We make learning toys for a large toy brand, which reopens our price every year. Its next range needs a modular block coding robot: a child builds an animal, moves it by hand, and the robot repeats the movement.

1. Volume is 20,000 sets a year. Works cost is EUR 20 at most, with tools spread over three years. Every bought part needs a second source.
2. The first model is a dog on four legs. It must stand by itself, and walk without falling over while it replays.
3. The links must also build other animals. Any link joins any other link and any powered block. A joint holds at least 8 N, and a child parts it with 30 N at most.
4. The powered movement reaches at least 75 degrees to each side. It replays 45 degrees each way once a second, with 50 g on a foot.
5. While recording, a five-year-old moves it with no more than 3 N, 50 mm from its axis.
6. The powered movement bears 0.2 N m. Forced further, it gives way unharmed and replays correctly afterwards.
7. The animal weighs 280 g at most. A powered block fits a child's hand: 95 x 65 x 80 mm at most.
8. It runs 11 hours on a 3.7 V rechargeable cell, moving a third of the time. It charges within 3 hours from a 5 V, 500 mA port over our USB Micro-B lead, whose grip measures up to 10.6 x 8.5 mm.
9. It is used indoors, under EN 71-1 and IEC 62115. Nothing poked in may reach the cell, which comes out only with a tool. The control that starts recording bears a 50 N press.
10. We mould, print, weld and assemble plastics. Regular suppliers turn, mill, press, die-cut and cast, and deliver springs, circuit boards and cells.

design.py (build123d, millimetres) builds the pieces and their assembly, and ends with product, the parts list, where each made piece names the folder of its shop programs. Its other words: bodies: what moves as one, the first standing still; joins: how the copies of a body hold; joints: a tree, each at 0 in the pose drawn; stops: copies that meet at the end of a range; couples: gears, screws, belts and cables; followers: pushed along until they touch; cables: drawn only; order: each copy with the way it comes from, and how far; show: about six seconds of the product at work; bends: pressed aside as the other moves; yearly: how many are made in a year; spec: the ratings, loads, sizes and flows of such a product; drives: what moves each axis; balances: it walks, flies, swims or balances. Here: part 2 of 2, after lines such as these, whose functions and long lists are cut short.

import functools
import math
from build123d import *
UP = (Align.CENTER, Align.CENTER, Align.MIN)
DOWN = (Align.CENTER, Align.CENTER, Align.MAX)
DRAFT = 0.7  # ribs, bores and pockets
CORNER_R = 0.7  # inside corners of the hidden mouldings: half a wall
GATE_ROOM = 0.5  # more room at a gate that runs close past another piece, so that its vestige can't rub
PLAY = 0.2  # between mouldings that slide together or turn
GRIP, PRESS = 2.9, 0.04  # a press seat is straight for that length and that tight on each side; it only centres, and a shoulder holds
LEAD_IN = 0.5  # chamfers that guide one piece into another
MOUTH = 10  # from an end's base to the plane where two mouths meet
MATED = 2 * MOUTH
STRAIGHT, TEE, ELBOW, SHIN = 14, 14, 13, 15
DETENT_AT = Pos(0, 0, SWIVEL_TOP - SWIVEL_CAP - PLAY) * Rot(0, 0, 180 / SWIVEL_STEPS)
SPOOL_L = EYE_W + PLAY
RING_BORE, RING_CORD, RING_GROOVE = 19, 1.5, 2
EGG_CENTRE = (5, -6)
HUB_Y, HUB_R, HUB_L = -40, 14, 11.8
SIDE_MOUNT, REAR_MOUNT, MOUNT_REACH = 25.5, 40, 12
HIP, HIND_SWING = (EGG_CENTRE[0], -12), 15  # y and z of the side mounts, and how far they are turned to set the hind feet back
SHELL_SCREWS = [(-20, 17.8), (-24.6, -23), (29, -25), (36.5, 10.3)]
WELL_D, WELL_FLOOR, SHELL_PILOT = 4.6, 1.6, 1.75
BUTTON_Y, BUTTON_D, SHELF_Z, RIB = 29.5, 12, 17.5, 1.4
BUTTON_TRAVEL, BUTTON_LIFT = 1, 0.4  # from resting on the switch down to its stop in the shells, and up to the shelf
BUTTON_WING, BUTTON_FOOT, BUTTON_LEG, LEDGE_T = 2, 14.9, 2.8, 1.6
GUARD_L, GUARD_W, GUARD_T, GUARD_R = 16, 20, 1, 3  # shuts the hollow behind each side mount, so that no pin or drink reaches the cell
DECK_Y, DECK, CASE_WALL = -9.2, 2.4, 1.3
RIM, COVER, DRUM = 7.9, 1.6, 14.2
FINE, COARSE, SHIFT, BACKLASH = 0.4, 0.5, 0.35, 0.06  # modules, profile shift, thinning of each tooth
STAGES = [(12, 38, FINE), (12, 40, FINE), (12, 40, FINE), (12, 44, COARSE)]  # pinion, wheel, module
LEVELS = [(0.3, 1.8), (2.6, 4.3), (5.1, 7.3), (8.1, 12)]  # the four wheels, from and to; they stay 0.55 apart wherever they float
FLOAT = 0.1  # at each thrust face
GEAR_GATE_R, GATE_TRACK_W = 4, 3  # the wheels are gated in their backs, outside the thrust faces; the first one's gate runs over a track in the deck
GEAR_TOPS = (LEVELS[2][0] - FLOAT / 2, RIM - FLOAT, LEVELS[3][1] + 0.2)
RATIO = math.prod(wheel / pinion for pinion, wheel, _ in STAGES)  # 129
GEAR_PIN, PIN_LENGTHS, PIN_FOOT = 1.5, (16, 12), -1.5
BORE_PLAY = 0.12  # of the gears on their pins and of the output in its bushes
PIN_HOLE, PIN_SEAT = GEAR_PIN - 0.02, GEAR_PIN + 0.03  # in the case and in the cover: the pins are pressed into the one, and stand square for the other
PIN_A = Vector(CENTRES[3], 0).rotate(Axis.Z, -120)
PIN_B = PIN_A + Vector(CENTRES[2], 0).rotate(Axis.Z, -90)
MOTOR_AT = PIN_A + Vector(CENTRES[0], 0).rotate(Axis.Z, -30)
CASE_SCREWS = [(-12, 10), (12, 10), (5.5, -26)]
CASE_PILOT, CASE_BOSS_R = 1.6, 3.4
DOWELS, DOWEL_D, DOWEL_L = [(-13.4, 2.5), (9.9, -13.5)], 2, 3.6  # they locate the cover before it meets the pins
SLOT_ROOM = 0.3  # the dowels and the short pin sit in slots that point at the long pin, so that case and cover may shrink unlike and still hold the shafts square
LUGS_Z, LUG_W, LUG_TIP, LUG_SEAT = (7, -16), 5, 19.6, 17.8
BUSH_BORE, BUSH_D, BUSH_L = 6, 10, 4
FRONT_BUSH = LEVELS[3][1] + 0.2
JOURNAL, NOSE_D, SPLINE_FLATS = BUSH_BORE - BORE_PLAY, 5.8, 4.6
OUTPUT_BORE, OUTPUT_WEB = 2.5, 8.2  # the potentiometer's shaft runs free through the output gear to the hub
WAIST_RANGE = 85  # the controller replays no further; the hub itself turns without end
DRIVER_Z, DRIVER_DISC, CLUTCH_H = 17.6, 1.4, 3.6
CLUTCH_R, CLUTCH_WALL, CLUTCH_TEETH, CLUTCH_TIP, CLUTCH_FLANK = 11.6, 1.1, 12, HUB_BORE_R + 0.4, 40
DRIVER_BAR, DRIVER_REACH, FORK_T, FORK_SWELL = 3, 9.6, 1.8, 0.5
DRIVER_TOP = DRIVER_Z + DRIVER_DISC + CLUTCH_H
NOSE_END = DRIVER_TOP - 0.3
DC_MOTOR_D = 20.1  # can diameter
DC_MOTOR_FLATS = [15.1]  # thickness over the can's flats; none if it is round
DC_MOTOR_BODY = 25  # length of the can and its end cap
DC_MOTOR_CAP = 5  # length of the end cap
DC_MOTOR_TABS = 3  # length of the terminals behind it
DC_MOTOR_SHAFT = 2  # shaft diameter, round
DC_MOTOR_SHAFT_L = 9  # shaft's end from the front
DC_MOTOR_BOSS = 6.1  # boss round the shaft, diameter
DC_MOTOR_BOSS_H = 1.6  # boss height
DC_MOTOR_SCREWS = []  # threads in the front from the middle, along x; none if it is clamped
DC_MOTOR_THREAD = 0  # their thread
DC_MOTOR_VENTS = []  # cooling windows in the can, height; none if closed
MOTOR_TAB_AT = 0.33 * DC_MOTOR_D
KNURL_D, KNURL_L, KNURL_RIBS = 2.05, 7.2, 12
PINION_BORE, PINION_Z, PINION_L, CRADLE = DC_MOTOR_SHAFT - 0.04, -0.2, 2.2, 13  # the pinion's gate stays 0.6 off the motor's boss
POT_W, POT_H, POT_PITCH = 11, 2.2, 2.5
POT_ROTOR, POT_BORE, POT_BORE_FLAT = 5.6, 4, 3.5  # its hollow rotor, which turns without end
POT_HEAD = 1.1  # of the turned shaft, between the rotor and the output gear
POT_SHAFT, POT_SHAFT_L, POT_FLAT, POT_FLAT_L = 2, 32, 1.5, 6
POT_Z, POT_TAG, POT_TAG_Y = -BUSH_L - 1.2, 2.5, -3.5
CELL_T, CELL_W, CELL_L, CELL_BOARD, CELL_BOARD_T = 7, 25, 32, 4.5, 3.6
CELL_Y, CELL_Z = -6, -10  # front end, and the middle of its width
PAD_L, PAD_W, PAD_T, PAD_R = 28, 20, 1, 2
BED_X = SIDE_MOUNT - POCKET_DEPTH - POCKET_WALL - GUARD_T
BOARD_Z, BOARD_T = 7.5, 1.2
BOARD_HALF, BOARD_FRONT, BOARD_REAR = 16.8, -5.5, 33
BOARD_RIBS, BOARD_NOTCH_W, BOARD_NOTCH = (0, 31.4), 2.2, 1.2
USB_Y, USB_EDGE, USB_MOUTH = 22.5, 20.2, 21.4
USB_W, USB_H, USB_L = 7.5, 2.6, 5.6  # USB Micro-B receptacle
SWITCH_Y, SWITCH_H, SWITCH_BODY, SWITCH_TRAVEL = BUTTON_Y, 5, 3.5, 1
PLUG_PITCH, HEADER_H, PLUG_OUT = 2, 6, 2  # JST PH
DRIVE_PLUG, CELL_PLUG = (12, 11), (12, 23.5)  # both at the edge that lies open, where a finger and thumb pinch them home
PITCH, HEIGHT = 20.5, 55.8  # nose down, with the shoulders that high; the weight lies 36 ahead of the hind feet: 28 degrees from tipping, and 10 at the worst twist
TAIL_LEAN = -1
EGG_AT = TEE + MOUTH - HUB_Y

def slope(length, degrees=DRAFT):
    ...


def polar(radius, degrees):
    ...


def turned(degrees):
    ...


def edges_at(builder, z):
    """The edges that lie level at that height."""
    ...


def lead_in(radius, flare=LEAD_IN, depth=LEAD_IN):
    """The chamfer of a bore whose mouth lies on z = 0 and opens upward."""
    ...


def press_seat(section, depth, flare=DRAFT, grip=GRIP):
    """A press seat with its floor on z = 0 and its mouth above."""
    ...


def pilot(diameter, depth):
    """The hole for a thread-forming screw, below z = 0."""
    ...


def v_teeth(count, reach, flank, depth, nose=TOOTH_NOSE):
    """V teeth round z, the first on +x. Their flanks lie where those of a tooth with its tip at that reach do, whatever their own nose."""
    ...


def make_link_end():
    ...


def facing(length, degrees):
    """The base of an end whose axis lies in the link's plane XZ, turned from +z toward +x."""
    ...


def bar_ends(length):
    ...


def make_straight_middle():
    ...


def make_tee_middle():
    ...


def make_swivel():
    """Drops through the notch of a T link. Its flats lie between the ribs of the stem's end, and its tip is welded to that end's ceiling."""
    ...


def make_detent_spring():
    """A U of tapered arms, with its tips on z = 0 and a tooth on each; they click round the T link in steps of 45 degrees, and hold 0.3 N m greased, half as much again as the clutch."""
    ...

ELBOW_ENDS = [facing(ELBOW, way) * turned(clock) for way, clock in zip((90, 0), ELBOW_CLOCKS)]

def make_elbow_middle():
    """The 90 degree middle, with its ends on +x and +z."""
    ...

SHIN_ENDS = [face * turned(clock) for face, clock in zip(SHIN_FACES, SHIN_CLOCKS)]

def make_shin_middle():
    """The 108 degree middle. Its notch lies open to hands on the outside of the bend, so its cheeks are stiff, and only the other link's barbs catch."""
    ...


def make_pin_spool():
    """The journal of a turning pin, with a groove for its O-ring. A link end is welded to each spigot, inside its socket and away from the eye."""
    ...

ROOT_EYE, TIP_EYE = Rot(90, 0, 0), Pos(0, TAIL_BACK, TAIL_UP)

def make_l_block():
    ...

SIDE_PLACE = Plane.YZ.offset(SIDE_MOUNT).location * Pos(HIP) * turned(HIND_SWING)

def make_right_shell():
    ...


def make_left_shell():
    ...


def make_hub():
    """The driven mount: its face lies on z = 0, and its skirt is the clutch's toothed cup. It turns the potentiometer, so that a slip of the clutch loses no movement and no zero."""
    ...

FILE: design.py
def make_button():
    """In the block's frame. Its top follows the egg, and the lights shine through it. The stem stands in its middle, and a leg in front runs in the ledge, so that it can't cock."""
    foot, radius = BUTTON_FOOT, BUTTON_D / 2
    plunger = BOARD_Z + BOARD_T + SWITCH_H
    crown = Plane((0, BUTTON_Y, 25.3), x_dir=(1, 0, 0), z_dir=(0, math.sin(math.radians(32)), math.cos(math.radians(32))))
    with BuildPart() as button:
        with Locations((0, BUTTON_Y, foot)):
            Cone(radius, radius - slope(16), 16, align=UP)
        with Locations(crown * Pos(0, 0, -28)):
            Sphere(28.4, rotation=(0, 90, 0), mode=Mode.INTERSECT)
        with BuildSketch(Plane.XY.offset(foot)):
            with Locations((0, BUTTON_Y - radius - 1.2)):
                Rectangle(BUTTON_D + 2 * BUTTON_WING, radius + 2, align=(Align.CENTER, Align.MIN))
        extrude(amount=SHELF_Z - BUTTON_LIFT - foot - slope(radius + BUTTON_WING))
        add(button_room(crown), mode=Mode.SUBTRACT)
        with BuildSketch(Plane.XY.offset(foot)):  # leg
            with Locations((0, BUTTON_Y)):
                Circle(radius)
                Circle(radius - 1.3, mode=Mode.SUBTRACT)
            with Locations((0, BUTTON_Y - 3.4)):
                Rectangle(BUTTON_D - 4, radius, align=(Align.CENTER, Align.MAX), mode=Mode.INTERSECT)
        extrude(amount=-BUTTON_LEG)
        with Locations((0, SWITCH_Y, plunger)):
            Cone(1.2, 1.4, 24.6 - plunger, align=UP)
    return button.part


def button_room(crown):
    radius = BUTTON_D / 2 - 1.3
    with BuildPart() as room:
        with Locations((0, BUTTON_Y, BUTTON_FOOT)):
            Cone(radius, radius - slope(16), 16, align=UP)
        with Locations(crown * Pos(0, 0, -28)):
            Sphere(26.8, rotation=(0, 90, 0), mode=Mode.INTERSECT)
    return room.part


# ---------------------------------------------------------------- motor block: gears and clutch

def tip_radius(teeth, module, shift):
    return module * (teeth / 2 + 1 + shift)


def gear(teeth, module, shift):
    """Involute teeth of 20 degrees, one of them on +x."""
    pressure, pitch = math.radians(20), module * teeth / 2
    base, root, tip = pitch * math.cos(pressure), pitch + module * (shift - 1.25), tip_radius(teeth, module, shift) - 0.04

    def half_tooth(radius):
        rolled = math.acos(min(base / radius, 1))
        thick = module * (math.pi / 2 + 2 * shift * math.tan(pressure)) - BACKLASH
        return math.degrees(thick / (2 * pitch) + math.tan(pressure) - pressure - math.tan(rolled) + rolled)

    start = max(base, root)
    radii = [start, start + 0.45 * (tip - start), tip]
    with BuildSketch() as tooth:
        with BuildLine():
            flank = [polar(r, half_tooth(r)) for r in radii]
            foot = polar(root - 0.2, half_tooth(start))
            Line(foot, flank[0])
            ThreePointArc(*flank)
            mirror(about=Plane.XZ)
            Line(flank[-1], (flank[-1].X, -flank[-1].Y))
            Line(foot, (foot.X, -foot.Y))
        make_face()
    with BuildSketch() as outline:
        Circle(root)
        with PolarLocations(0, teeth):
            add(tooth.sketch)
    return outline.sketch


def wheel_of(stage):
    return gear(STAGES[stage][1], STAGES[stage][2], -SHIFT)


def pinion_of(stage):
    return gear(STAGES[stage][0], STAGES[stage][2], SHIFT)


def make_motor_pinion():
    with BuildPart() as pinion:
        extrude(pinion_of(0), amount=PINION_L)
        Hole(PINION_BORE / 2)
    return pinion.part


def compound_gear(stage):
    """The wheel of one stage on z = 0, with the pinion of the next."""
    low, high = LEVELS[stage]
    with BuildPart() as part:
        extrude(wheel_of(stage), amount=high - low)
        extrude(pinion_of(stage + 1), amount=GEAR_TOPS[stage] - low)
        Hole((GEAR_PIN + BORE_PLAY) / 2)
    return part.part


def make_first_gear():
    return compound_gear(0)


def make_second_gear():
    return compound_gear(1)


def make_third_gear():
    return compound_gear(2)


def flatted(diameter, flats):
    """A round section with a flat on each side."""
    with BuildSketch() as section:
        Circle(diameter / 2)
        Rectangle(flats, diameter + 1, mode=Mode.INTERSECT)
    return section.sketch


def pot_section(play=0.0, diameter=POT_SHAFT, flat=POT_FLAT):
    """A round section with one flat: the shaft's tip, or the rotor's bore."""
    with BuildSketch() as section:
        Circle(diameter / 2 + play)
        with Locations((0, flat - diameter / 2 + play)):
            Rectangle(2 * diameter, diameter, align=(Align.CENTER, Align.MIN), mode=Mode.SUBTRACT)
    return section.sketch


def make_potentiometer_shaft():
    """Turned from 4 mm bar. Its flatted foot stands in the potentiometer's rotor, and its round head is shut in between that rotor and the output gear."""
    with BuildPart() as shaft:
        extrude(pot_section(-0.02, POT_BORE, POT_BORE_FLAT), amount=0.1 - POT_H)
        Cylinder(POT_BORE / 2 - 0.02, POT_HEAD, align=UP)
        Cylinder(POT_SHAFT / 2, POT_SHAFT_L - POT_FLAT_L, align=UP)
        extrude(pot_section(), amount=POT_SHAFT_L)
        chamfer(shaft.faces().sort_by(Axis.Z)[-1].edges(), 0.3)
    return shaft.part


def make_output_gear():
    """In the gear case's frame: a hollow shaft with the wheel, both journals and a flatted nose for the clutch."""
    low, high = LEVELS[3]
    tail = -BUSH_L + FLOAT
    with BuildPart() as part:
        extrude(Pos(0, 0, low) * wheel_of(3), amount=high - low)
        for z, way in ((low, 1), (high, -1)):  # a web between hub and rim
            with BuildSketch(Plane.XY.offset(z)):
                Circle(OUTPUT_WEB)
                Circle(4, mode=Mode.SUBTRACT)
            extrude(amount=way * 1, taper=3, mode=Mode.SUBTRACT)
            fillet(edges_at(part, z + way), CORNER_R)
        with BuildSketch(Plane.XZ):
            with BuildLine():
                Polyline(
                    (0, tail), (JOURNAL / 2 - 0.3, tail), (JOURNAL / 2, FLOAT - GRIP), (JOURNAL / 2, FLOAT), (3.7, FLOAT), (3.85, low + 1.5),
                    (JOURNAL / 2, low + 1.5), (JOURNAL / 2, high + GRIP), (NOSE_D / 2, DRIVER_Z), (0, DRIVER_Z), close=True,
                )
            make_face()
        revolve(axis=Axis.Z)
        extrude(Pos(0, 0, DRIVER_Z) * flatted(NOSE_D, SPLINE_FLATS), amount=NOSE_END - DRIVER_Z, taper=DRAFT)
        with Locations((0, 0, high)):
            Cone(OUTPUT_BORE / 2, OUTPUT_BORE / 2 + slope(NOSE_END - high), NOSE_END - high, align=UP, mode=Mode.SUBTRACT)
            Cone(OUTPUT_BORE / 2 + slope(high - tail), OUTPUT_BORE / 2, high - tail, align=DOWN, mode=Mode.SUBTRACT)
    return part.part


def make_clutch_driver():
    """Keyed on the output gear's nose and shut in by the hub; its bar lies in the forks of the ring."""
    with BuildPart() as driver:
        Cylinder(CLUTCH_R - 0.3, DRIVER_DISC, align=UP)
        with BuildSketch(Plane.XY.offset(DRIVER_DISC)):
            Circle(4.6)
            RectangleRounded(DRIVER_BAR, 2 * DRIVER_REACH, 0.5)
        extrude(amount=CLUTCH_H, taper=DRAFT)
        extrude(flatted(NOSE_D + 0.1, SPLINE_FLATS + 0.04), amount=DRIVER_TOP - DRIVER_Z, taper=DRAFT, mode=Mode.SUBTRACT)
        chamfer(driver.faces().sort_by(Axis.Z)[0].inner_wires()[0].edges(), 0.3)
    return driver.part


def make_clutch_ring():
    """Its two teeth sit in the hub's grooves; above 0.2 N m the ring goes oval, at 38 MPa, and they click on."""
    with BuildPart() as ring:
        with BuildSketch() as outline:
            Circle(CLUTCH_R)
            add(v_teeth(2, CLUTCH_TIP, CLUTCH_FLANK, 1.5))
            SlotCenterToCenter(2 * FORK_SWELL, 2 * (CLUTCH_R - CLUTCH_WALL - FORK_SWELL), mode=Mode.SUBTRACT)  # thicker toward the forks
            with GridLocations(DRIVER_BAR + PLAY + FORK_T, 2 * (DRIVER_REACH - 0.4), 2, 2):
                Rectangle(FORK_T, 2.6)
            fillet([corner for corner in outline.vertices() if DRIVER_BAR < abs(corner.X) < 2 * DRIVER_BAR and abs(corner.Y) > DRIVER_REACH - 1], 1)
        extrude(amount=CLUTCH_H, taper=DRAFT)
    return ring.part


# ---------------------------------------------------------------- motor block: gear case

def gear_room(stage):
    return tip_radius(STAGES[stage][1], STAGES[stage][2], -SHIFT) + 0.5


def hull_of(*circles):
    """The outline stretched round circles (centre, radius), given counter-clockwise."""
    circles = [(Vector(centre), radius) for centre, radius in circles]
    normals = []
    for (a, ra), (b, rb) in zip(circles, circles[1:] + circles[:1]):
        normals.append(math.degrees(math.atan2((b - a).Y, (b - a).X) - math.acos((ra - rb) / (b - a).length)))
    with BuildSketch() as outline:
        with BuildLine():
            for k, (centre, radius) in enumerate(circles):
                CenterArc(centre, radius, normals[k - 1], (normals[k] - normals[k - 1]) % 360)
                after, size = circles[(k + 1) % len(circles)]
                Line(centre + polar(radius, normals[k]), after + polar(size, normals[k]))
        make_face()
    return outline.sketch


def case_outline(inset=0.0):
    left, right, low = CASE_SCREWS
    corners = [(right, CASE_BOSS_R), (left, CASE_BOSS_R), (PIN_A, gear_room(2) + CASE_WALL), (PIN_B, gear_room(1) + CASE_WALL), (low, CASE_BOSS_R + 2.2)]
    return hull_of(*[(centre, radius - inset) for centre, radius in corners])


def can_section(grow=0.0):
    return flatted(DC_MOTOR_D + 2 * grow, DC_MOTOR_FLATS[0] + 2 * grow)


def pot_outline(grow=0.0):
    with BuildSketch() as outline:
        RectangleRounded(POT_W + 2 * grow, POT_W + 2 * grow, 1 + grow)
    return outline.sketch


def bush_seat():
    with BuildSketch() as bore:
        Circle(BUSH_D / 2 - PRESS)
    return press_seat(bore.sketch, BUSH_L, 8)


def motor_seat():
    """Its floor is rounded less than the can's edge."""
    with BuildPart() as seat:
        add(press_seat(can_section(-PRESS), CRADLE))
        fillet(edges_at(seat, 0), CORNER_R)
    return seat.part


def gate_track():
    """A shallow ring below z = 0, with sloping sides."""
    with BuildPart() as track:
        with BuildSketch(Plane.XZ):
            with Locations((GEAR_GATE_R, -GATE_ROOM / 2)):
                Trapezoid(GATE_TRACK_W, GATE_ROOM, 35, rotation=180)
        revolve(axis=Axis.Z)
    return track.part


def toward_long_pin(at):
    reach = PIN_A - Vector(at)
    return Pos(Vector(at)) * turned(math.degrees(math.atan2(reach.Y, reach.X)))


def locating_slot(width, depth, lead, taper=0.0):
    """A slot along x and below z = 0, with a lead-in."""
    with BuildPart() as slot:
        with BuildSketch():
            SlotCenterToCenter(SLOT_ROOM, width)
        extrude(amount=-depth, taper=taper)
        with BuildSketch():
            SlotCenterToCenter(SLOT_ROOM, width + 2 * lead)
        extrude(amount=-1.5 * lead, taper=45)
    return slot.part


def case_blank(section, length):
    """The solid tray, with a stub of that section behind its deck, rounded at the root."""
    with BuildPart() as blank:
        extrude(Pos(0, 0, -DECK) * case_outline(), amount=DECK + RIM, taper=1)
        rim = edges_at(blank, -DECK)
        extrude(Pos(0, 0, -DECK) * section, amount=-length, taper=DRAFT)
        fillet(edges_at(blank, -DECK) - rim, CORNER_R)
    return blank.part


def make_gear_case():
    """A tray for the first three stages, with the motor's cradle and the potentiometer's pocket behind its deck."""
    with BuildPart() as case:
        add(case_blank(Pos(MOTOR_AT) * can_section(CASE_WALL + 0.1), CRADLE))
        add(case_blank(pot_outline(CASE_WALL + 0.1), POT_H - POT_Z - DECK - 0.2))
        extrude(Pos(0, 0, RIM) * case_outline(CASE_WALL), amount=-RIM, taper=DRAFT, mode=Mode.SUBTRACT)
        with Locations(*CASE_SCREWS):
            Cone(2.4, 2.3, RIM, align=UP)
        with Locations(*DOWELS):
            Cone(2.3, 2.2, RIM, align=UP)
        fillet(edges_at(case, 0), CORNER_R)
        with Locations(PIN_A):
            Cylinder(2, LEVELS[0][0] - FLOAT, align=UP)
            add(gate_track(), mode=Mode.SUBTRACT)
        with Locations(PIN_B):
            Cylinder(2.1, LEVELS[1][0] - FLOAT, align=UP)
        add(Pos(MOTOR_AT) * Pos(0, 0, -DECK) * Rot(180, 0, 0) * motor_seat(), mode=Mode.SUBTRACT)
        add(Pos(0, 0, POT_Z) * Rot(180, 0, 0) * press_seat(pot_outline(-PRESS), POT_H, 8, POT_H - 0.8), mode=Mode.SUBTRACT)
        add(Pos(0, 0, -BUSH_L) * bush_seat(), mode=Mode.SUBTRACT)
        Hole(BUSH_BORE / 2 + 0.5)
        with Locations(MOTOR_AT):
            Cylinder(DC_MOTOR_BOSS / 2 + 0.05, DECK, align=DOWN, mode=Mode.SUBTRACT)
            Cylinder(DC_MOTOR_BOSS / 2 + 0.7, DECK - DC_MOTOR_BOSS_H, align=DOWN, mode=Mode.SUBTRACT)  # room for the pinion
        for pin, (low, _) in zip((PIN_A, PIN_B), LEVELS):
            with Locations(pin + (0, 0, low - FLOAT)):
                Cylinder(PIN_HOLE / 2, low - FLOAT - PIN_FOOT, align=DOWN, mode=Mode.SUBTRACT)
                add(lead_in(GEAR_PIN / 2, 0.2, 0.2), mode=Mode.SUBTRACT)
        with Locations(*[toward_long_pin(at) * Pos(0, 0, RIM) for at in DOWELS]):
            add(locating_slot(DOWEL_D + 0.09, RIM - 1, 0.3, DRAFT), mode=Mode.SUBTRACT)
        with Locations(*[(x, y, RIM) for x, y in CASE_SCREWS]):
            add(pilot(CASE_PILOT, RIM), mode=Mode.SUBTRACT)
    return case.part


def drum_outline(grow=0.0):
    return hull_of(((0, 0), gear_room(3) + grow), (PIN_A, 4.2 + grow))


def cover_blank():
    """The cover's plate with its solid drum, whose rounded foot runs out at the plate's edge."""
    face = RIM + COVER
    with BuildPart() as blank:
        extrude(Pos(0, 0, RIM) * case_outline(-CASE_WALL), amount=COVER)
        rim = edges_at(blank, face)
        extrude(Pos(0, 0, face) * drum_outline(CASE_WALL), amount=DRUM + COVER - face, taper=1)
        fillet(edges_at(blank, face) - rim, CORNER_R)
        fillet(edges_at(blank, DRUM + COVER), CORNER_R + CASE_WALL)
        extrude(Pos(0, 0, RIM) * case_outline(), amount=DRUM, mode=Mode.INTERSECT)
    return blank.part


def make_gear_cover():
    """Closes the tray on two dowels; its drum holds the output gear and the front bush, and its four lugs sit in the shells."""
    face, boss = RIM + COVER, GEAR_TOPS[2] + FLOAT
    with BuildPart() as cover:
        with BuildSketch(Plane.XY.offset(RIM)):
            with Locations(*[(0, y) for y in LUGS_Z]):
                RectangleRounded(2 * LUG_TIP, LUG_W, 0.8)
        extrude(amount=COVER)
        chamfer(cover.edges().group_by(Axis.Z)[-1], 0.4)
        add(cover_blank())
        with Locations(PIN_B + (0, 0, face)):
            Cylinder(2, 2.2, align=UP)
        extrude(Pos(0, 0, RIM) * drum_outline(0.1), amount=DRUM - RIM, taper=1, mode=Mode.SUBTRACT)
        with Locations((0, 0, FRONT_BUSH)):
            Cone(BUSH_D / 2 + 1.4, BUSH_D / 2 + 1.3, BUSH_L + 1, align=UP)
        with Locations(PIN_A + (0, 0, boss)):
            Cylinder(2, DRUM - boss, align=UP)
        fillet(edges_at(cover, DRUM), CORNER_R)
        add(Pos(0, 0, FRONT_BUSH + BUSH_L) * Rot(180, 0, 0) * bush_seat(), mode=Mode.SUBTRACT)
        Hole(BUSH_BORE / 2 + 0.3)
        with Locations(PIN_A + (0, 0, PIN_FOOT)):
            Cylinder(PIN_SEAT / 2, PIN_LENGTHS[0] + 0.2, align=UP, mode=Mode.SUBTRACT)
        add(Pos(PIN_A + (0, 0, boss)) * Rot(180, 0, 0) * lead_in(PIN_SEAT / 2), mode=Mode.SUBTRACT)
        with Locations(toward_long_pin(PIN_B) * Pos(0, 0, RIM) * Rot(180, 0, 0)):
            add(locating_slot(PIN_SEAT, PIN_FOOT + PIN_LENGTHS[1] + 0.2 - RIM, LEAD_IN), mode=Mode.SUBTRACT)
        with Locations(*[(x, y, RIM) for x, y in DOWELS]):
            Cone(DOWEL_D / 2 - slope(DOWEL_L), DOWEL_D / 2 + 0.02, DOWEL_L, align=DOWN)
        chamfer(cover.edges().group_by(Axis.Z)[0], 0.3)
        with Locations(*CASE_SCREWS):
            Cylinder(1.1, face, align=UP, mode=Mode.SUBTRACT)
    return cover.part


# ---------------------------------------------------------------- motor block: board, pad and guards

def board_outline():
    """Seen from above, with notches for the shells' forks and a tab for the charging socket."""
    with BuildSketch() as outline:
        with Locations((0, BOARD_FRONT)):
            RectangleRounded(2 * BOARD_HALF, BOARD_REAR - BOARD_FRONT, 1, align=(Align.CENTER, Align.MIN))
        with Locations((-USB_EDGE, USB_Y)):
            Rectangle(5, USB_W + 3, align=(Align.MIN, Align.CENTER))
        for y, long in zip(BOARD_RIBS, (BOARD_NOTCH_W, 3 * BOARD_NOTCH_W)):
            with Locations(*[(side * BOARD_HALF, y - BOARD_NOTCH_W / 2) for side in (-1, 1)]):
                RectangleRounded(2 * BOARD_NOTCH, long, 0.5, align=(Align.CENTER, Align.MIN), mode=Mode.SUBTRACT)
    return outline.sketch


def make_board():
    with BuildPart() as board:
        extrude(board_outline(), amount=BOARD_T)
    return board.part


def make_cell_pad():
    with BuildPart() as pad:
        with BuildSketch():
            RectangleRounded(PAD_L, PAD_W, PAD_R)
        extrude(amount=PAD_T)
    return pad.part


def make_cell_guard():
    with BuildPart() as guard:
        with BuildSketch():
            RectangleRounded(GUARD_L, GUARD_W, GUARD_R)
        extrude(amount=GUARD_T)
    return guard.part


# ---------------------------------------------------------------- bought parts

def dc_motor_helper(width, top, length):
    with BuildSketch(Plane.XY.offset(top)) as outline:
        Circle(width / 2)
        for flats in DC_MOTOR_FLATS:
            Rectangle(width + 1, flats + width - DC_MOTOR_D, mode=Mode.INTERSECT)
    return extrude(outline.sketch, -length)


def make_dc_motor_motor():
    top = Align.CENTER, Align.CENTER, Align.MAX
    with BuildPart() as motor:
        add(dc_motor_helper(DC_MOTOR_D, 0, DC_MOTOR_BODY - DC_MOTOR_CAP))
        fillet(motor.faces().sort_by(Axis.Z)[-1].edges(), 0.9)  # the can is drawn from sheet
        add(dc_motor_helper(DC_MOTOR_D - 1, DC_MOTOR_CAP - DC_MOTOR_BODY, DC_MOTOR_CAP))  # plastic end cap
        Cylinder(DC_MOTOR_BOSS / 2, DC_MOTOR_BOSS_H, align=(Align.CENTER, Align.CENTER, Align.MIN))
        Cylinder(DC_MOTOR_SHAFT / 2 + 0.02, 2 * DC_MOTOR_BOSS_H + 2, mode=Mode.SUBTRACT)
        with Locations((0, 0, -DC_MOTOR_BODY)):
            Cylinder(DC_MOTOR_BOSS / 2, DC_MOTOR_TABS / 2, align=top)  # rear bearing
        with Locations((-DC_MOTOR_D * 0.33, 0, -DC_MOTOR_BODY), (DC_MOTOR_D * 0.33, 0, -DC_MOTOR_BODY)):
            Box(0.4, DC_MOTOR_D * 0.1, DC_MOTOR_TABS, align=top)  # terminals
        for x in DC_MOTOR_SCREWS:
            with Locations((x, 0, 0)):
                Cylinder(DC_MOTOR_THREAD / 2, 6, mode=Mode.SUBTRACT)
        for high in DC_MOTOR_VENTS:
            with Locations((0, DC_MOTOR_D / 2, -high), (0, -DC_MOTOR_D / 2, -high)):
                Box(DC_MOTOR_D * 0.35, 4, high, mode=Mode.SUBTRACT)
    return motor.part


def make_dc_motor_shaft():
    with BuildPart() as shaft:
        with Locations((0, 0, -DC_MOTOR_BOSS_H - 0.9)):
            Cylinder(DC_MOTOR_SHAFT / 2, DC_MOTOR_SHAFT_L + DC_MOTOR_BOSS_H + 0.9, align=(Align.CENTER, Align.CENTER, Align.MIN))
        chamfer(shaft.edges().group_by(Axis.Z)[-1], 0.2)
        with BuildSketch(Plane.XY.offset(DC_MOTOR_SHAFT_L - KNURL_L)):  # straight knurl
            with PolarLocations(KNURL_D / 2 - 0.15, KNURL_RIBS):
                RegularPolygon(0.15, 4)
        extrude(amount=KNURL_L - 0.3)
    return shaft.part


def make_potentiometer():
    with BuildPart() as body:
        extrude(pot_outline(), amount=-POT_H)
        Cylinder(POT_ROTOR / 2 + 0.05, POT_H, align=DOWN, mode=Mode.SUBTRACT)
        with Locations((0, 0, -POT_H / 4)):  # groove for the rotor's rim
            Cylinder(POT_ROTOR / 2 + 0.55, POT_H / 2, align=DOWN, mode=Mode.SUBTRACT)
        with Locations((0, POT_TAG_Y, -POT_H)):
            with GridLocations(POT_PITCH, 1, 3, 1):
                Box(1, 0.4, POT_TAG, align=DOWN)
    return body.part


def make_potentiometer_rotor():
    with BuildPart() as rotor:
        with Locations((0, 0, -0.05)):
            Cylinder(POT_ROTOR / 2, POT_H - 0.1, align=DOWN)
        with Locations((0, 0, -POT_H / 4 - 0.05)):
            Cylinder(POT_ROTOR / 2 + 0.5, POT_H / 2 - 0.1, align=DOWN)
        extrude(pot_section(0, POT_BORE, POT_BORE_FLAT), amount=-POT_H, mode=Mode.SUBTRACT)
    return rotor.part


def make_bush():
    with BuildPart() as bush:
        Cylinder(BUSH_D / 2, BUSH_L, align=UP)
        Hole(BUSH_BORE / 2)
        chamfer(bush.edges().filter_by(GeomType.CIRCLE), 0.3)
    return bush.part


def make_o_ring():
    with BuildPart() as ring:
        Torus((RING_BORE + RING_CORD) / 2, RING_CORD / 2)
    return ring.part


def make_gear_pin(length):
    with BuildPart() as pin:
        Cylinder(GEAR_PIN / 2, length, align=UP)
        chamfer(pin.edges().filter_by(GeomType.CIRCLE), 0.15)
    return pin.part


def make_tapping_screw(d, length):
    head, high = 1.9 * d, 0.83 * d
    with BuildPart() as screw:
        with BuildSketch(Plane.XZ):
            with BuildLine():
                Polyline((0, high), (0, -length), (0.2, -length), (d / 2, 0.8 * d - length), (d / 2, 0), (head / 2, 0), (head / 2, 0.55 * high), (head / 3, high), close=True)
            make_face()
        revolve(axis=Axis.Z)
        with Locations((0, 0, high)):
            for turn in (0, 90):
                Box(d, d / 4, high / 2, rotation=(0, 0, turn), align=DOWN, mode=Mode.SUBTRACT)
    return screw.part


def make_cell():
    """Lies on z = 0 and begins at x = 0; its protection board is at the far end."""
    with BuildPart() as cell:
        Box(CELL_L, CELL_W, CELL_T, align=(Align.MIN, Align.CENTER, Align.MIN))
        fillet(cell.edges().filter_by(Axis.X), 2)
        with Locations((CELL_L, 0, CELL_T / 2)):
            Box(CELL_BOARD, CELL_W - 1.5, CELL_BOARD_T, align=(Align.MIN, Align.CENTER, Align.CENTER))
    return cell.part


def make_header(ways):
    """JST PH, top entry: a shroud with a keyway."""
    length = (ways - 1) * PLUG_PITCH + 3.9
    with BuildPart() as header:
        with Locations((0, 0.55)):
            Box(length, 4.5, HEADER_H, align=UP)
        with Locations((0, 0.55, HEADER_H)):
            Box(length - 1, 3.5, HEADER_H - 1.5, align=DOWN, mode=Mode.SUBTRACT)
        with Locations((0, -1.5, HEADER_H)):
            Box(length - 4.6, 1, 3.5, align=DOWN, mode=Mode.SUBTRACT)
    return header.part


def make_plug(ways):
    length = (ways - 1) * PLUG_PITCH + 3.9
    with BuildPart() as plug:
        with Locations((0, 0.55, HEADER_H)):
            Box(length - 1, 3.54, HEADER_H - 1.5, align=DOWN)  # friction lock
            Box(length - 0.1, 4.4, PLUG_OUT, align=UP)
        with Locations((0, -1.4, HEADER_H)):  # key
            Box(length - 4.8, 0.5, 3.3, align=DOWN)
        with Locations((0, 0, HEADER_H + PLUG_OUT)):
            with GridLocations(PLUG_PITCH, 1, ways, 1):
                Box(1.4, 1.6, 0.5, align=DOWN, mode=Mode.SUBTRACT)
    return plug.part


def make_usb_socket():
    """USB Micro-B: its mouth lies on x = 0 and faces -x."""
    with BuildPart() as socket:
        with BuildSketch(Plane.YZ):
            with BuildLine():
                half = [(USB_W / 2, 0), (USB_W / 2, 1.5), (USB_W / 2 - 1, USB_H)]
                Polyline(*half, *[(-y, z) for y, z in half[::-1]], close=True)
            make_face()
        extrude(amount=USB_L)
        with BuildSketch(Plane.YZ):
            with BuildLine():
                half = [(3.45, 0.35), (3.45, 1.4), (2.7, 2.2)]
                Polyline(*half, *[(-y, z) for y, z in half[::-1]], close=True)
            make_face()
            with Locations((0, 0.95)):  # tongue
                Rectangle(5, 0.6, mode=Mode.SUBTRACT)
        extrude(amount=3.5, mode=Mode.SUBTRACT)
    return socket.part


def make_switch():
    with BuildPart() as body:
        Box(6, 6, SWITCH_BODY, align=UP)
        with GridLocations(7.5, 4.5, 2, 2):
            Box(1.6, 0.7, 0.3, align=UP)
        with Locations((0, 0, SWITCH_BODY)):
            Cylinder(1.8, 0.8 + SWITCH_TRAVEL, align=DOWN, mode=Mode.SUBTRACT)
    return body.part


def make_switch_plunger():
    with BuildPart() as plunger:
        with Locations((0, 0, SWITCH_H)):
            Cylinder(1.75, SWITCH_H - SWITCH_BODY + 0.8, align=DOWN)
        chamfer(plunger.faces().sort_by(Axis.Z)[-1].edges(), 0.15)
    return plunger.part


# ---------------------------------------------------------------- where everything stands

def mate(end):
    """The link end that is snapped into this one."""
    return end * Pos(0, 0, MATED) * Rot(180, 0, 0) * turned(90)


def meshed(driver_angle, way, driver_teeth, teeth):
    """The angle of a gear that lies that way from its driver and meshes with it."""
    toward = math.degrees(math.atan2(way.Y, way.X))
    return toward + 180 + 180 / teeth - (driver_angle - toward) * driver_teeth / teeth


def leg(socket, hip, half_turns):
    """The places of a leg's yellow middle and ends, and of its red middle and ends. The yellow link's end of that number is snapped into the socket, and each mouth fits two ways round."""
    elbow = mate(socket) * turned(180 * half_turns[0]) * ELBOW_ENDS[hip].inverse()
    yellows = [elbow * ELBOW_ENDS[k] for k in (hip, 1 - hip)]
    shin = mate(yellows[1]) * turned(180 * half_turns[1]) * SHIN_ENDS[0].inverse()
    return elbow, yellows, shin, [shin * end for end in SHIN_ENDS]


# The build, from the point where the blue link crosses the chest link
CHEST = Plane((0, 0, 0), x_dir=(0, 0, -1), z_dir=(0, -1, 0)).location
SHOULDERS = Plane((0, 0, 0), x_dir=(-1, 0, 0), z_dir=(0, 1, 0)).location
HEAD = Pos(0, 0, 2 * TEE + MATED)
TEE_ENDS = [facing(TEE, 180), *bar_ends(TEE)]
CHEST_ENDS, HEAD_ENDS = [CHEST * end for end in TEE_ENDS], [HEAD * end for end in TEE_ENDS]
BLUE_ENDS = [SHOULDERS * end for end in bar_ends(STRAIGHT)[::-1]]
SIDE_SOCKETS = [Pos(0, EGG_AT + HIP[0], HIP[1]) * Rot(HIND_SWING, 0, 0) * facing(SIDE_MOUNT - MOUTH, way) for way in (-90, 90)]
LEGS = [leg(BLUE_ENDS[0], 0, (0, 1)), leg(BLUE_ENDS[1], 0, (0, 0)), leg(SIDE_SOCKETS[0], 1, (1, 0)), leg(SIDE_SOCKETS[1], 1, (0, 1))]
TAIL_ROOT = Pos(0, EGG_AT + REAR_MOUNT + MOUTH + SPOOL_L / 2, EGG_CENTRE[1])
TAIL = TAIL_ROOT * Rot(0, TAIL_LEAN, 0)
PINS = [TAIL_ROOT * ROOT_EYE, TAIL * TIP_EYE]
PIN_ENDS = [pin * facing(SPOOL_L / 2, way) * turned(90) for pin in PINS for way in (0, 180)]

BODY = Pos(0, 0, HEIGHT) * Rot(PITCH, 0, 0)
EGG = BODY * Pos(0, EGG_AT, 0)
DRIVE = EGG * Pos(0, DECK_Y, 0) * Rot(90, 0, 0)
BOARD = EGG * Pos(0, 0, BOARD_Z)
BOARD_TOP = BOARD * Pos(0, 0, BOARD_T)
HEADERS = [BOARD * Pos(*at) * Rot(180, 0, 90) for at in (DRIVE_PLUG, CELL_PLUG)]
BED = EGG * Plane.YZ.location * Pos(CELL_Y, CELL_Z, -BED_X)

THIRD_ANGLE = meshed(0, PIN_A, STAGES[3][1], STAGES[3][0])
SECOND_ANGLE = meshed(THIRD_ANGLE, PIN_B - PIN_A, STAGES[2][1], STAGES[2][0])
FIRST_ANGLE = meshed(SECOND_ANGLE, PIN_A - PIN_B, STAGES[1][1], STAGES[1][0])
PINION_ANGLE = meshed(FIRST_ANGLE, MOTOR_AT - PIN_A, STAGES[0][1], STAGES[0][0])

if __name__ == "__main__":
    link_end, swivel, detent, spool, o_ring = make_link_end(), make_swivel(), make_detent_spring(), make_pin_spool(), make_o_ring()
    elbow, shin, tee, guard = make_elbow_middle(), make_shin_middle(), make_tee_middle(), make_cell_guard()
    bush, case_screw, shell_screw = make_bush(), make_tapping_screw(2, 8), make_tapping_screw(2.2, 8)
    assembly = Compound(children=[
        EGG * make_left_shell(),  # Left shell-1
        EGG * make_right_shell(),  # Right shell-1
        *[EGG * Plane.YZ.location * Pos(y, z, WELL_FLOOR) * shell_screw for y, z in SHELL_SCREWS],  # Shell screw
        EGG * make_button(),  # Button-1
        DRIVE * Pos(0, 0, DECK_Y - HUB_Y) * turned(90) * make_hub(),  # Hub-1
        DRIVE * make_gear_case(),  # Gear case-1
        DRIVE * make_gear_cover(),  # Gear cover-1
        *[DRIVE * Pos(x, y, RIM + COVER) * case_screw for x, y in CASE_SCREWS],  # Case screw
        DRIVE * Pos(MOTOR_AT) * Pos(0, 0, -DECK) * turned(90) * make_dc_motor_motor(),  # Motor-1
        DRIVE * Pos(MOTOR_AT) * Pos(0, 0, -DECK) * make_dc_motor_shaft(),  # Motor shaft-1
        DRIVE * Pos(MOTOR_AT) * Pos(0, 0, PINION_Z) * turned(PINION_ANGLE) * make_motor_pinion(),  # Motor pinion-1

        DRIVE * Pos(PIN_A) * Pos(0, 0, PIN_FOOT) * make_gear_pin(PIN_LENGTHS[0]),  # Long gear pin-1
        DRIVE * Pos(PIN_B) * Pos(0, 0, PIN_FOOT) * make_gear_pin(PIN_LENGTHS[1]),  # Short gear pin-1
        DRIVE * Pos(PIN_A) * Pos(0, 0, LEVELS[0][0]) * turned(FIRST_ANGLE) * make_first_gear(),  # First gear-1
        DRIVE * Pos(PIN_B) * Pos(0, 0, LEVELS[1][0]) * turned(SECOND_ANGLE) * make_second_gear(),  # Second gear-1
        DRIVE * Pos(PIN_A) * Pos(0, 0, LEVELS[2][0]) * turned(THIRD_ANGLE) * make_third_gear(),  # Third gear-1
        DRIVE * make_output_gear(),  # Output gear-1
        *[DRIVE * Pos(0, 0, z) * bush for z in (-BUSH_L, FRONT_BUSH)],  # Bush
        DRIVE * Pos(0, 0, POT_Z) * make_potentiometer(),  # Potentiometer-1
        DRIVE * Pos(0, 0, POT_Z) * make_potentiometer_rotor(),  # Potentiometer rotor-1
        DRIVE * Pos(0, 0, POT_Z) * make_potentiometer_shaft(),  # Potentiometer shaft-1
        DRIVE * Pos(0, 0, DRIVER_Z) * make_clutch_driver(),  # Clutch driver-1
        DRIVE * Pos(0, 0, DRIVER_Z + DRIVER_DISC) * make_clutch_ring(),  # Clutch ring-1
        BOARD * make_board(),  # Board-1
        BOARD_TOP * Pos(0, SWITCH_Y) * make_switch(),  # Switch-1
        BOARD_TOP * Pos(0, SWITCH_Y) * make_switch_plunger(),  # Switch plunger-1
        BOARD_TOP * Pos(-USB_MOUTH, USB_Y) * make_usb_socket(),  # USB socket-1
        HEADERS[0] * make_header(5),  # Drive header-1
        HEADERS[0] * make_plug(5),  # Drive plug-1
        HEADERS[1] * make_header(3),  # Cell header-1
        HEADERS[1] * make_plug(3),  # Cell plug-1
        *[EGG * Pos(x, 0, 0) * SIDE_PLACE * Pos(0, 0, -SIDE_MOUNT) * guard for x in (-BED_X - GUARD_T, BED_X)],  # Cell guard
        BED * Pos(CELL_L / 2, 0) * make_cell_pad(),  # Cell pad-1
        BED * Pos(0, 0, PAD_T) * make_cell(),  # Cell-1
        *[BODY * place * tee for place in (CHEST, HEAD)],  # Tee middle
        *[BODY * place * swivel for place in (CHEST, HEAD)],  # Swivel
        *[BODY * place * DETENT_AT * detent for place in (CHEST, HEAD)],  # Detent spring
        *[BODY * place * link_end for place in CHEST_ENDS + HEAD_ENDS],  # Green end
        BODY * SHOULDERS * make_straight_middle(),  # Straight middle-1
        *[BODY * place * link_end for place in BLUE_ENDS],  # Blue end
        *[BODY * parts[0] * elbow for parts in LEGS],  # Elbow middle
        *[BODY * place * link_end for parts in LEGS for place in parts[1]],  # Yellow end
        *[BODY * parts[2] * shin for parts in LEGS],  # Shin middle
        *[BODY * place * link_end for parts in LEGS for place in parts[3]],  # Red end
        BODY * TAIL * make_l_block(),  # L block-1
        *[BODY * place * spool for place in PINS],  # Pin spool
        *[BODY * place * o_ring for place in PINS],  # O-ring
        *[BODY * place * link_end for place in PIN_ENDS],  # Orange end
    ])


# ---------------------------------------------------------------- the product

def point(frame, *where):
    return [round(v, 3) for v in (frame * Pos(*where)).position]


def way(frame, *direction):
    return [round(v, 5) for v in ((frame * Pos(*(direction or (0, 0, 1)))).position - frame.position).normalized()]


def hinge(name, on, moves, frame, **more):
    return {"name": name, "type": "hinge", "on": on, "moves": moves, "at": point(frame, 0, 0, 0), "axis": way(frame), **more}


def pushed(name, moves, **more):
    """A slide along the switch's axis."""
    return {"name": name, "type": "slide", "on": "block", "moves": moves, "at": point(BOARD_TOP, 0, SWITCH_Y, SWITCH_H), "axis": way(EGG, *DOWNWARD), **more}


def put(copies, frame, direction=(0, 0, 1), travel=30):
    return {"put": [copies] if isinstance(copies, str) else copies, "from": way(frame, *direction), "travel": travel}


def plug_in(copy):
    """A plug comes in from the open side, and is pushed up into its header."""
    return {"put": [copy], "path": [[round(length * v, 3) for v in way(EGG, *direction)] for length, direction in ((5, DOWNWARD), (15, X))]}


def copies(piece, *numbers):
    return [f"{piece}-{n}" for n in numbers]


def link_steps(name, middle, colour, first, ends):
    """A link is built aside: its ends are welded onto its middle."""
    return {"group": name, "steps": [{"put": [middle]}, *[put(f"{colour} end-{first + k}", BODY * end) for k, end in enumerate(ends)]]}


def tee_steps(name, number, frame, ends):
    steps = link_steps(name, f"Tee middle-{number}", "Green", 3 * number - 2, ends)
    swivel = {"group": f"swivel {number}", "steps": [{"put": [f"Swivel-{number}"]}, put(f"Detent spring-{number}", BODY * frame * DETENT_AT, X, 15)]}
    steps["steps"][1:1] = [swivel, put(f"@swivel {number}", BODY * frame)]
    return steps


def leg_steps(k):
    _, yellows, _, reds = LEGS[k]
    return [
        link_steps(f"yellow link {k + 1}", f"Elbow middle-{k + 1}", "Yellow", 2 * k + 1, yellows),
        put(f"@yellow link {k + 1}", BODY * yellows[0], (0, 0, -1)),
        link_steps(f"red link {k + 1}", f"Shin middle-{k + 1}", "Red", 2 * k + 1, reds),
        put(f"@red link {k + 1}", BODY * reds[0], (0, 0, -1)),
    ]


def wire(d, colour, *points):
    """A lead inside the motor block, through points with their directions."""
    return {"d": d, "finish": f"{colour} pvc", "through": [["block", point(EGG, *at), way(EGG, *along)] for at, along in points]}


def made(folder, material, finish, **more):
    return {"folder": folder, "material": material, "finish": finish, **more}


def bought(name, material, finish, grams):
    return {"bought": name, "material": material, "finish": finish, "grams": grams}


ORANGE, BLACK, WHITE = "#ea6410 plastic", "#17171a plastic", "#efeee8 plastic"
END_COLOURS = {"Green": "#8cd046 plastic", "Blue": "#1449b8 plastic", "Yellow": "#e8d42a plastic", "Red": "#d3251f plastic", "Orange": ORANGE}
MOTOR_RPM, CLUTCH_TORQUE = 8000, 0.2
MOTOR_NAME = f"small brushed DC motor 130, 3.7 V, {MOTOR_RPM} rpm, 0.05 A idle, 4 mN m at 1 A stalled, knurled shaft"
POT_NAME = f"hollow-rotor potentiometer 11 mm, 10k linear, 320 deg, turns without end, flatted bore {POT_BORE} mm"
SWITCH_NAME = "tactile switch 6 x 6 x 5, surface mount, soft plunger, 3.5 N, closes at 0.5 of 1 mm travel"
X, Y, Z, DOWNWARD = (1, 0, 0), (0, 1, 0), (0, 0, 1), (0, 0, -1)
PLUG_Z = BOARD_Z - HEADER_H - PLUG_OUT
TAG_Y, TAB_Y = DECK_Y - POT_Z + POT_H + POT_TAG, DECK_Y + DECK + DC_MOTOR_BODY + DC_MOTOR_TABS
DRIVE_PINS = [(DRIVE_PLUG[0], DRIVE_PLUG[1] + PLUG_PITCH * k, PLUG_Z) for k in range(-2, 3)]
CELL_PINS = [(CELL_PLUG[0], CELL_PLUG[1] + PLUG_PITCH * k, PLUG_Z) for k in range(-1, 2)]
CELL_LEADS = [(PAD_T - BED_X + (CELL_T + CELL_BOARD_T) / 2, CELL_Y + CELL_L + 0.9 + 1.35 * k, -4.5) for k in range(3)]

product = {
    "name": "Record-and-replay block robot, built as a puppy",
    "yearly": 20000,
    "pieces": {
        "Left shell": made("left_shell", "ABS", ORANGE),
        "Right shell": made("right_shell", "ABS", ORANGE),
        "Button": made("button", "PC", "#bcc8d2 plastic"),
        "Hub": made("hub", "acetal (POM)", "#a9aeb2 plastic"),
        "Gear case": made("gear_case", "ABS", "#3a3d44 plastic"),
        "Gear cover": made("gear_cover", "ABS", "#3a3d44 plastic"),
        "Motor pinion": made("motor_pinion", "acetal (POM)", WHITE),
        "First gear": made("first_gear", "PA6", WHITE),
        "Second gear": made("second_gear", "acetal (POM)", WHITE),
        "Third gear": made("third_gear", "PA6", WHITE),
        "Output gear": made("output_gear", "acetal (POM)", WHITE),
        "Clutch driver": made("clutch_driver", "PA6", BLACK),
        "Clutch ring": made("clutch_ring", "acetal (POM)", WHITE, flexible=True),
        "Potentiometer shaft": made("potentiometer_shaft", "brass", "brass"),
        "Board": made("board", "FR4", "green"),
        "Cell pad": made("cell_pad", "foam", "white foam"),  # foam tape that sticks on both sides
        "Cell guard": made("cell_guard", "ABS", WHITE),
        **{f"{colour} end": made("link_end", "ABS", finish) for colour, finish in END_COLOURS.items()},
        "Tee middle": made("tee_middle", "ABS", BLACK),
        "Swivel": made("swivel", "ABS", BLACK),
        "Detent spring": made("detent_spring", "acetal (POM)", WHITE, flexible=True),
        "Straight middle": made("straight_middle", "ABS", BLACK),
        "Elbow middle": made("elbow_middle", "ABS", BLACK),
        "Shin middle": made("shin_middle", "ABS", BLACK),
        "L block": made("l_block", "ABS", BLACK),
        "Pin spool": made("pin_spool", "ABS", ORANGE),
        "Shell screw": {"bought": "TAPPING 2.2x8"},
        "Case screw": {"bought": "TAPPING 2x8"},
        "Long gear pin": bought("hardened dowel pin 1.5 m6 x 16, steel, ISO 8734", "hardened steel", "steel", 0.22),
        "Short gear pin": bought("hardened dowel pin 1.5 m6 x 12, steel, ISO 8734", "hardened steel", "steel", 0.17),
        "Bush": bought("sintered bronze bush 6 x 10 x 4", "sintered bronze SINT-A50, oil-soaked", "bronze, brass-coloured", 1.3),
        "O-ring": bought(f"O-ring {RING_BORE} x {RING_CORD}, silicone 50 Shore A", "silicone", "black rubber", 0.13),
        "Motor": bought(MOTOR_NAME, "steel", "zinc steel", 16.6),
        "Motor shaft": bought(MOTOR_NAME, "steel", "steel", 0.27),
        "Potentiometer": bought(POT_NAME, "pa6", "black plastic", 0.4),
        "Potentiometer rotor": bought(POT_NAME, "pom", "grey plastic", 0.1),
        "Switch": bought(SWITCH_NAME, "pa6", "black plastic", 0.25),
        "Switch plunger": bought(SWITCH_NAME, "pom", "grey plastic", 0.03),
        "USB socket": bought("USB Micro-B receptacle, 5 V 1.8 A", "stainless steel", "nickel", 0.3),
        "Drive header": bought("JST PH header B5B-PH-K, 5 ways, 2 A", "pa6", WHITE, 0.3),
        "Drive plug": bought("JST PH plug PHR-5 with crimp contacts, 2 A", "pa6", WHITE, 0.3),
        "Cell header": bought("JST PH header B3B-PH-K, 3 ways, 2 A", "pa6", WHITE, 0.2),
        "Cell plug": bought("JST PH plug PHR-3 with crimp contacts, 2 A", "pa6", WHITE, 0.2),
        "Cell": bought("lithium polymer pouch cell 702535, 3.7 V, 600 mAh, 2 C, with protection board and NTC thermistor", "foil pouch, lithium polymer", "silver foil", 12.5),
    },
    "bodies": {
        "block": ["Left shell-1"],
        "output": ["Output gear-1", "Clutch driver-1", "Clutch ring-1"],
        "hub": ["Hub-1", "Potentiometer shaft-1", "Potentiometer rotor-1", "Green end-1", "Swivel-1", "Detent spring-1"],
        "third gear": ["Third gear-1"],
        "second gear": ["Second gear-1"],
        "first gear": ["First gear-1"],
        "rotor": ["Motor shaft-1", "Motor pinion-1"],
        "button": ["Button-1"],
        "plunger": ["Switch plunger-1"],
        "chest": [
            "Tee middle-1", "Straight middle-1", "Swivel-2", "Detent spring-2", *copies("Green end", 2, 3, 4), *copies("Blue end", 1, 2),
            *copies("Elbow middle", 1, 2), *copies("Yellow end", 1, 2, 3, 4), *copies("Shin middle", 1, 2), *copies("Red end", 1, 2, 3, 4),
        ],
        "head": ["Tee middle-2", *copies("Green end", 5, 6)],
        "tail": ["L block-1"],
        "tail tip": ["Pin spool-2", "O-ring-2", *copies("Orange end", 3, 4)],
    },
    "joins": [
        # The welds are ultrasonic, so that no solvent can creep into a pin or swivel; their energy directors have melted away
        *[[f"Green end-{n}", f"Tee middle-{1 + n // 4}", "weld"] for n in (2, 3, 5, 6)],
        ["Green end-1", "Swivel-1", "weld"],
        ["Green end-4", "Swivel-2", "weld"],
        *[[f"Blue end-{n}", "Straight middle-1", "weld"] for n in (1, 2)],
        *[[f"{colour} end-{n}", f"{middle}-{(n + 1) // 2}", "weld"] for colour, middle, count in (("Yellow", "Elbow middle", 8), ("Red", "Shin middle", 8), ("Orange", "Pin spool", 4)) for n in range(1, count + 1)],
        *[[f"Red end-{n}", f"Yellow end-{n + 1}", "snap"] for n in (1, 3, 5, 7)],
        ["Yellow end-1", "Blue end-1", "snap"],
        ["Yellow end-3", "Blue end-2", "snap"],
        ["Yellow end-5", "Left shell-1", "snap"],
        ["Yellow end-7", "Right shell-1", "snap"],
        ["Orange end-1", "Left shell-1", "snap"],
        ["Orange end-1", "Right shell-1", "snap"],
        ["Green end-1", "Hub-1", "snap"],
        ["Green end-4", "Green end-2", "snap"],
        ["Straight middle-1", "Tee middle-1", "snap"],
        ["Motor pinion-1", "Motor shaft-1", "press"],
        *[[copy, "Gear case-1", "press"] for copy in ("Motor-1", "Potentiometer-1", "Bush-1", "Long gear pin-1", "Short gear pin-1")],
        ["Bush-2", "Gear cover-1", "press"],
        *[[copy, "Board-1", "solder"] for copy in ("Switch-1", "USB socket-1", "Drive header-1", "Cell header-1")],
        # The plugs hold by their friction locks, and pull out by hand
        ["Drive plug-1", "Drive header-1", "press"],
        ["Cell plug-1", "Cell header-1", "press"],
        ["Cell guard-1", "Left shell-1", "glue"],
        ["Cell guard-2", "Right shell-1", "glue"],
        ["Cell pad-1", "Cell guard-1", "glue"],
        ["Cell-1", "Cell pad-1", "glue"],
    ],
    "joints": [
        hinge("waist", "block", "output", DRIVE, range=[-WAIST_RANGE, WAIST_RANGE], lifted=True),
        hinge("third gear", "block", "third gear", DRIVE * Pos(PIN_A)),
        hinge("second gear", "block", "second gear", DRIVE * Pos(PIN_B)),
        hinge("first gear", "block", "first gear", DRIVE * Pos(PIN_A)),
        hinge("rotor", "block", "rotor", DRIVE * Pos(MOTOR_AT)),
        # The clutch and the chest swivel click round without end
        hinge("clutch", "output", "hub", DRIVE, range=[-180, 180], lifted=True, holds_by=["Clutch ring-1", "Hub-1"]),
        hinge("chest swivel", "hub", "chest", BODY * CHEST, range=[-180, 180], lifted=True, holds_by=["Detent spring-1", "Tee middle-1"]),
        hinge("neck", "chest", "head", BODY * HEAD, holds_by=["Detent spring-2", "Tee middle-2"]),
        hinge("tail root", "block", "tail", BODY * PINS[0], holds_by=["O-ring-1", "L block-1"]),
        hinge("tail tip", "tail", "tail tip", BODY * PINS[1], holds_by=["O-ring-2", "L block-1"]),
        pushed("button", "button", range=[-BUTTON_LIFT, BUTTON_TRAVEL], holds_by="hand"),
        pushed("switch", "plunger", range=[0, SWITCH_TRAVEL], holds_by=["Switch plunger-1", "Switch-1"]),
    ],
    "stops": [
        *[{"joint": "button", "at": at, "between": ["Button-1", "Left shell-1"]} for at in (-BUTTON_LIFT, BUTTON_TRAVEL)],
        {"joint": "switch", "at": SWITCH_TRAVEL, "between": ["Switch plunger-1", "Switch-1"]},
    ],
    "followers": [{"joint": "switch", "between": ["Switch plunger-1", "Button-1"], "toward": -1}],
    "couples": [
        {"follows": "third gear", "drive": "waist", "ratio": -STAGES[3][1] / STAGES[3][0], "between": ["Third gear-1", "Output gear-1"]},
        {"follows": "second gear", "drive": "third gear", "ratio": -STAGES[2][1] / STAGES[2][0], "between": ["Second gear-1", "Third gear-1"]},
        {"follows": "first gear", "drive": "second gear", "ratio": -STAGES[1][1] / STAGES[1][0], "between": ["First gear-1", "Second gear-1"]},
        {"follows": "rotor", "drive": "first gear", "ratio": -STAGES[0][1] / STAGES[0][0], "between": ["Motor pinion-1", "First gear-1"]},
    ],
    "bends": [["Clutch ring-1", "Hub-1"], ["Detent spring-1", "Tee middle-1"], ["Detent spring-2", "Tee middle-2"]],
    # 1.1 mN m at 0.31 A x 129 x 0.72 gives 0.10 N m; the clutch slips at 0.2, before the motor stalls at 0.37. Gears, clutch and detents are greased.
    #   A hand turns the idle motor with 0.04 N m, and wags it 45 degrees each way once a second with 0.10.
    "drives": [{"joint": "waist", "by": ["Motor-1", "Motor shaft-1"], "rated": 0.1, "peak": CLUTCH_TORQUE, "speed": round(6 * MOTOR_RPM / RATIO), "brake": False}],
    "balances": True,
    # Rails: VBUS, 5 V 0.3 A from the USB socket, feeds the TP4056, which charges the cell at 0.28 A and watches its thermistor.
    #   VBAT, 3.0 to 4.2 V and 1.2 A at most from the protected cell over the three-way plug (red, black; white: thermistor)
    #   and a resettable fuse of 1.5 A, feeds the bridge.
    #   VDD, 10 mA from VBAT through a filter, feeds the controller, an STM8S003F3 or N76E003 on the same pads, and one light at a time.
    # Motor, 1 A stalled: a bridge of two AO3401A and two AO3400A (4 A), over ways 4 and 5 of the five-way plug (red, black).
    # Potentiometer: ways 1 to 3 of that plug (orange, yellow, brown), fed from VBAT through an AO3401A, its wiper on an ADC input.
    #   A TL431 on the same feed, behind 1k, gives a second ADC input 2.5 V. By it the controller tells the cell's voltage, and ends play at 3.6 V.
    # Button and the red and green lights are on the board; the button ends playback and switches the bridge off. No brake, no stop button.
    "cables": [
        *[
            wire(0.8, colour, ((POT_PITCH * (1 - k), TAG_Y, POT_TAG_Y), Y), ((6.5, pin[1], POT_TAG_Y), X), ((pin[0] - 3, pin[1], POT_TAG_Y), X), (pin, Z))
            for k, (colour, pin) in enumerate(zip(("orange", "yellow", "brown"), DRIVE_PINS))
        ],
        wire(1, "red", ((MOTOR_AT.X + 1, TAB_Y - 0.6, MOTOR_AT.Y + MOTOR_TAB_AT), X), ((8, TAB_Y - 0.6, -10.5), X), ((12, 16.8, -10.5), (0, -1, 0)), ((12, 13, -6.5), Z), (DRIVE_PINS[3], Z)),
        wire(1, "black", ((MOTOR_AT.X + 1, TAB_Y - 0.3, MOTOR_AT.Y - MOTOR_TAB_AT), X), ((11, TAB_Y - 0.3, -23.7), X), ((14.5, 17.4, -23.7), (0, -1, 0)), ((14.5, 13.9, -20.2), Z), ((14.5, 14.5, -11), Z), (DRIVE_PINS[4], Z)),
        *[  # the cell's leads are 45 long, and hang in a loop behind the motor
            wire(1, colour, (lead, X), ((-6, lead[1], -9), DOWNWARD), ((0, lead[1], -15), X), ((pin[0], pin[1], -6), Z), (pin, Z))
            for colour, lead, pin in zip(("red", "black", "white"), CELL_LEADS, CELL_PINS)
        ],
    ],
    "order": [
        {"put": ["Left shell-1"]},
        put("Cell guard-1", EGG, X),
        put("Cell pad-1", EGG, X),
        put("Cell-1", EGG, X),
        {"group": "drive", "steps": [
            {"put": ["Gear case-1"]},
            put(["Bush-1", "Long gear pin-1", "Short gear pin-1"], DRIVE),
            {"group": "motor", "steps": [{"put": ["Motor-1", "Motor shaft-1"]}, put("Motor pinion-1", DRIVE)]},
            put("@motor", DRIVE, DOWNWARD),
            put("First gear-1", DRIVE),
            put("Second gear-1", DRIVE),
            put("Third gear-1", DRIVE),
            put("Output gear-1", DRIVE),
            {"group": "potentiometer", "steps": [{"put": ["Potentiometer-1", "Potentiometer rotor-1"]}, put("Potentiometer shaft-1", DRIVE)]},
            put("@potentiometer", DRIVE, DOWNWARD, 40),
            {"group": "cover", "steps": [{"put": ["Gear cover-1"]}, put("Bush-2", DRIVE, DOWNWARD)]},
            put("@cover", DRIVE),
            put(copies("Case screw", 1, 2, 3), DRIVE),
            put("Clutch driver-1", DRIVE),
            put("Clutch ring-1", DRIVE),
            put("Hub-1", DRIVE),
        ]},
        put("@drive", EGG, X, 50),
        put("Button-1", EGG, X),
        {"group": "board", "steps": [
            {"put": ["Board-1"]},
            put(["Switch-1", "Switch plunger-1"], EGG),
            put("USB socket-1", EGG),
            put(["Drive header-1", "Cell header-1"], EGG, DOWNWARD),
        ]},
        put("@board", EGG, X, 50),
        plug_in("Drive plug-1"),
        plug_in("Cell plug-1"),
        {"group": "right half", "steps": [{"put": ["Right shell-1"]}, put("Cell guard-2", EGG, (-1, 0, 0))]},
        put("@right half", EGG, X, 40),
        put(copies("Shell screw", 1, 2, 3, 4), EGG, X, 40),
        *leg_steps(2),
        *leg_steps(3),
        {"group": "tail", "steps": [
            {"put": ["L block-1"]},
            *[{"group": f"pin {n}", "steps": [{"put": [f"Pin spool-{n}"]}, put(f"O-ring-{n}", BODY * pin, travel=10)]} for n, pin in enumerate(PINS, 1)],
            *[put(f"@pin {n}", BODY * pin, travel=15) for n, pin in enumerate(PINS, 1)],
            *[put(f"Orange end-{k + 1}", BODY * end, travel=10) for k, end in enumerate(PIN_ENDS)],
        ]},
        put("@tail", EGG, Y),
        {"group": "front half", "steps": [
            tee_steps("chest link", 1, CHEST, CHEST_ENDS),
            {"put": ["@chest link"]},
            link_steps("blue link", "Straight middle-1", "Blue", 1, BLUE_ENDS),
            put("@blue link", BODY * CHEST),
            tee_steps("head link", 2, HEAD, HEAD_ENDS),
            put("@head link", BODY * HEAD),
            *leg_steps(0),
            *leg_steps(1),
        ]},
        put("@front half", DRIVE),
    ],
    "show": [
        {"move": {"button": BUTTON_TRAVEL}, "seconds": 0.2},
        {"move": {"button": 0}, "light": True, "seconds": 0.2},
        {"move": {"waist": 45, "neck": 45, "tail root": 30}, "seconds": 0.7},
        {"move": {"waist": -45, "neck": -45, "tail root": -30, "tail tip": 180}, "seconds": 1.2},
        {"move": {"waist": 0, "neck": 0, "tail root": 0}, "seconds": 0.7},
        {"move": {"button": BUTTON_TRAVEL}, "seconds": 0.2},
        {"move": {"button": 0}, "seconds": 0.2},
        {"move": {"waist": 45}, "seconds": 0.7},
        {"move": {"waist": -45}, "seconds": 1.2},
        {"move": {"waist": 0}, "seconds": 0.7},
    ],
    # Down to 3.6 V the cell gives 540 mAh. 11 hours mean 49 mA: play with pauses. Walking without a pause takes 110 mA and lasts 5 hours
    "spec": {
        "grams": 243, "volts": 3.7, "run_hours": 11,
        "loads": [{"joint": "waist", "newton_metres": CLUTCH_TORQUE}, {"on": "Button-1", "newtons": 50, "way": way(EGG, *DOWNWARD)}],
    },
}
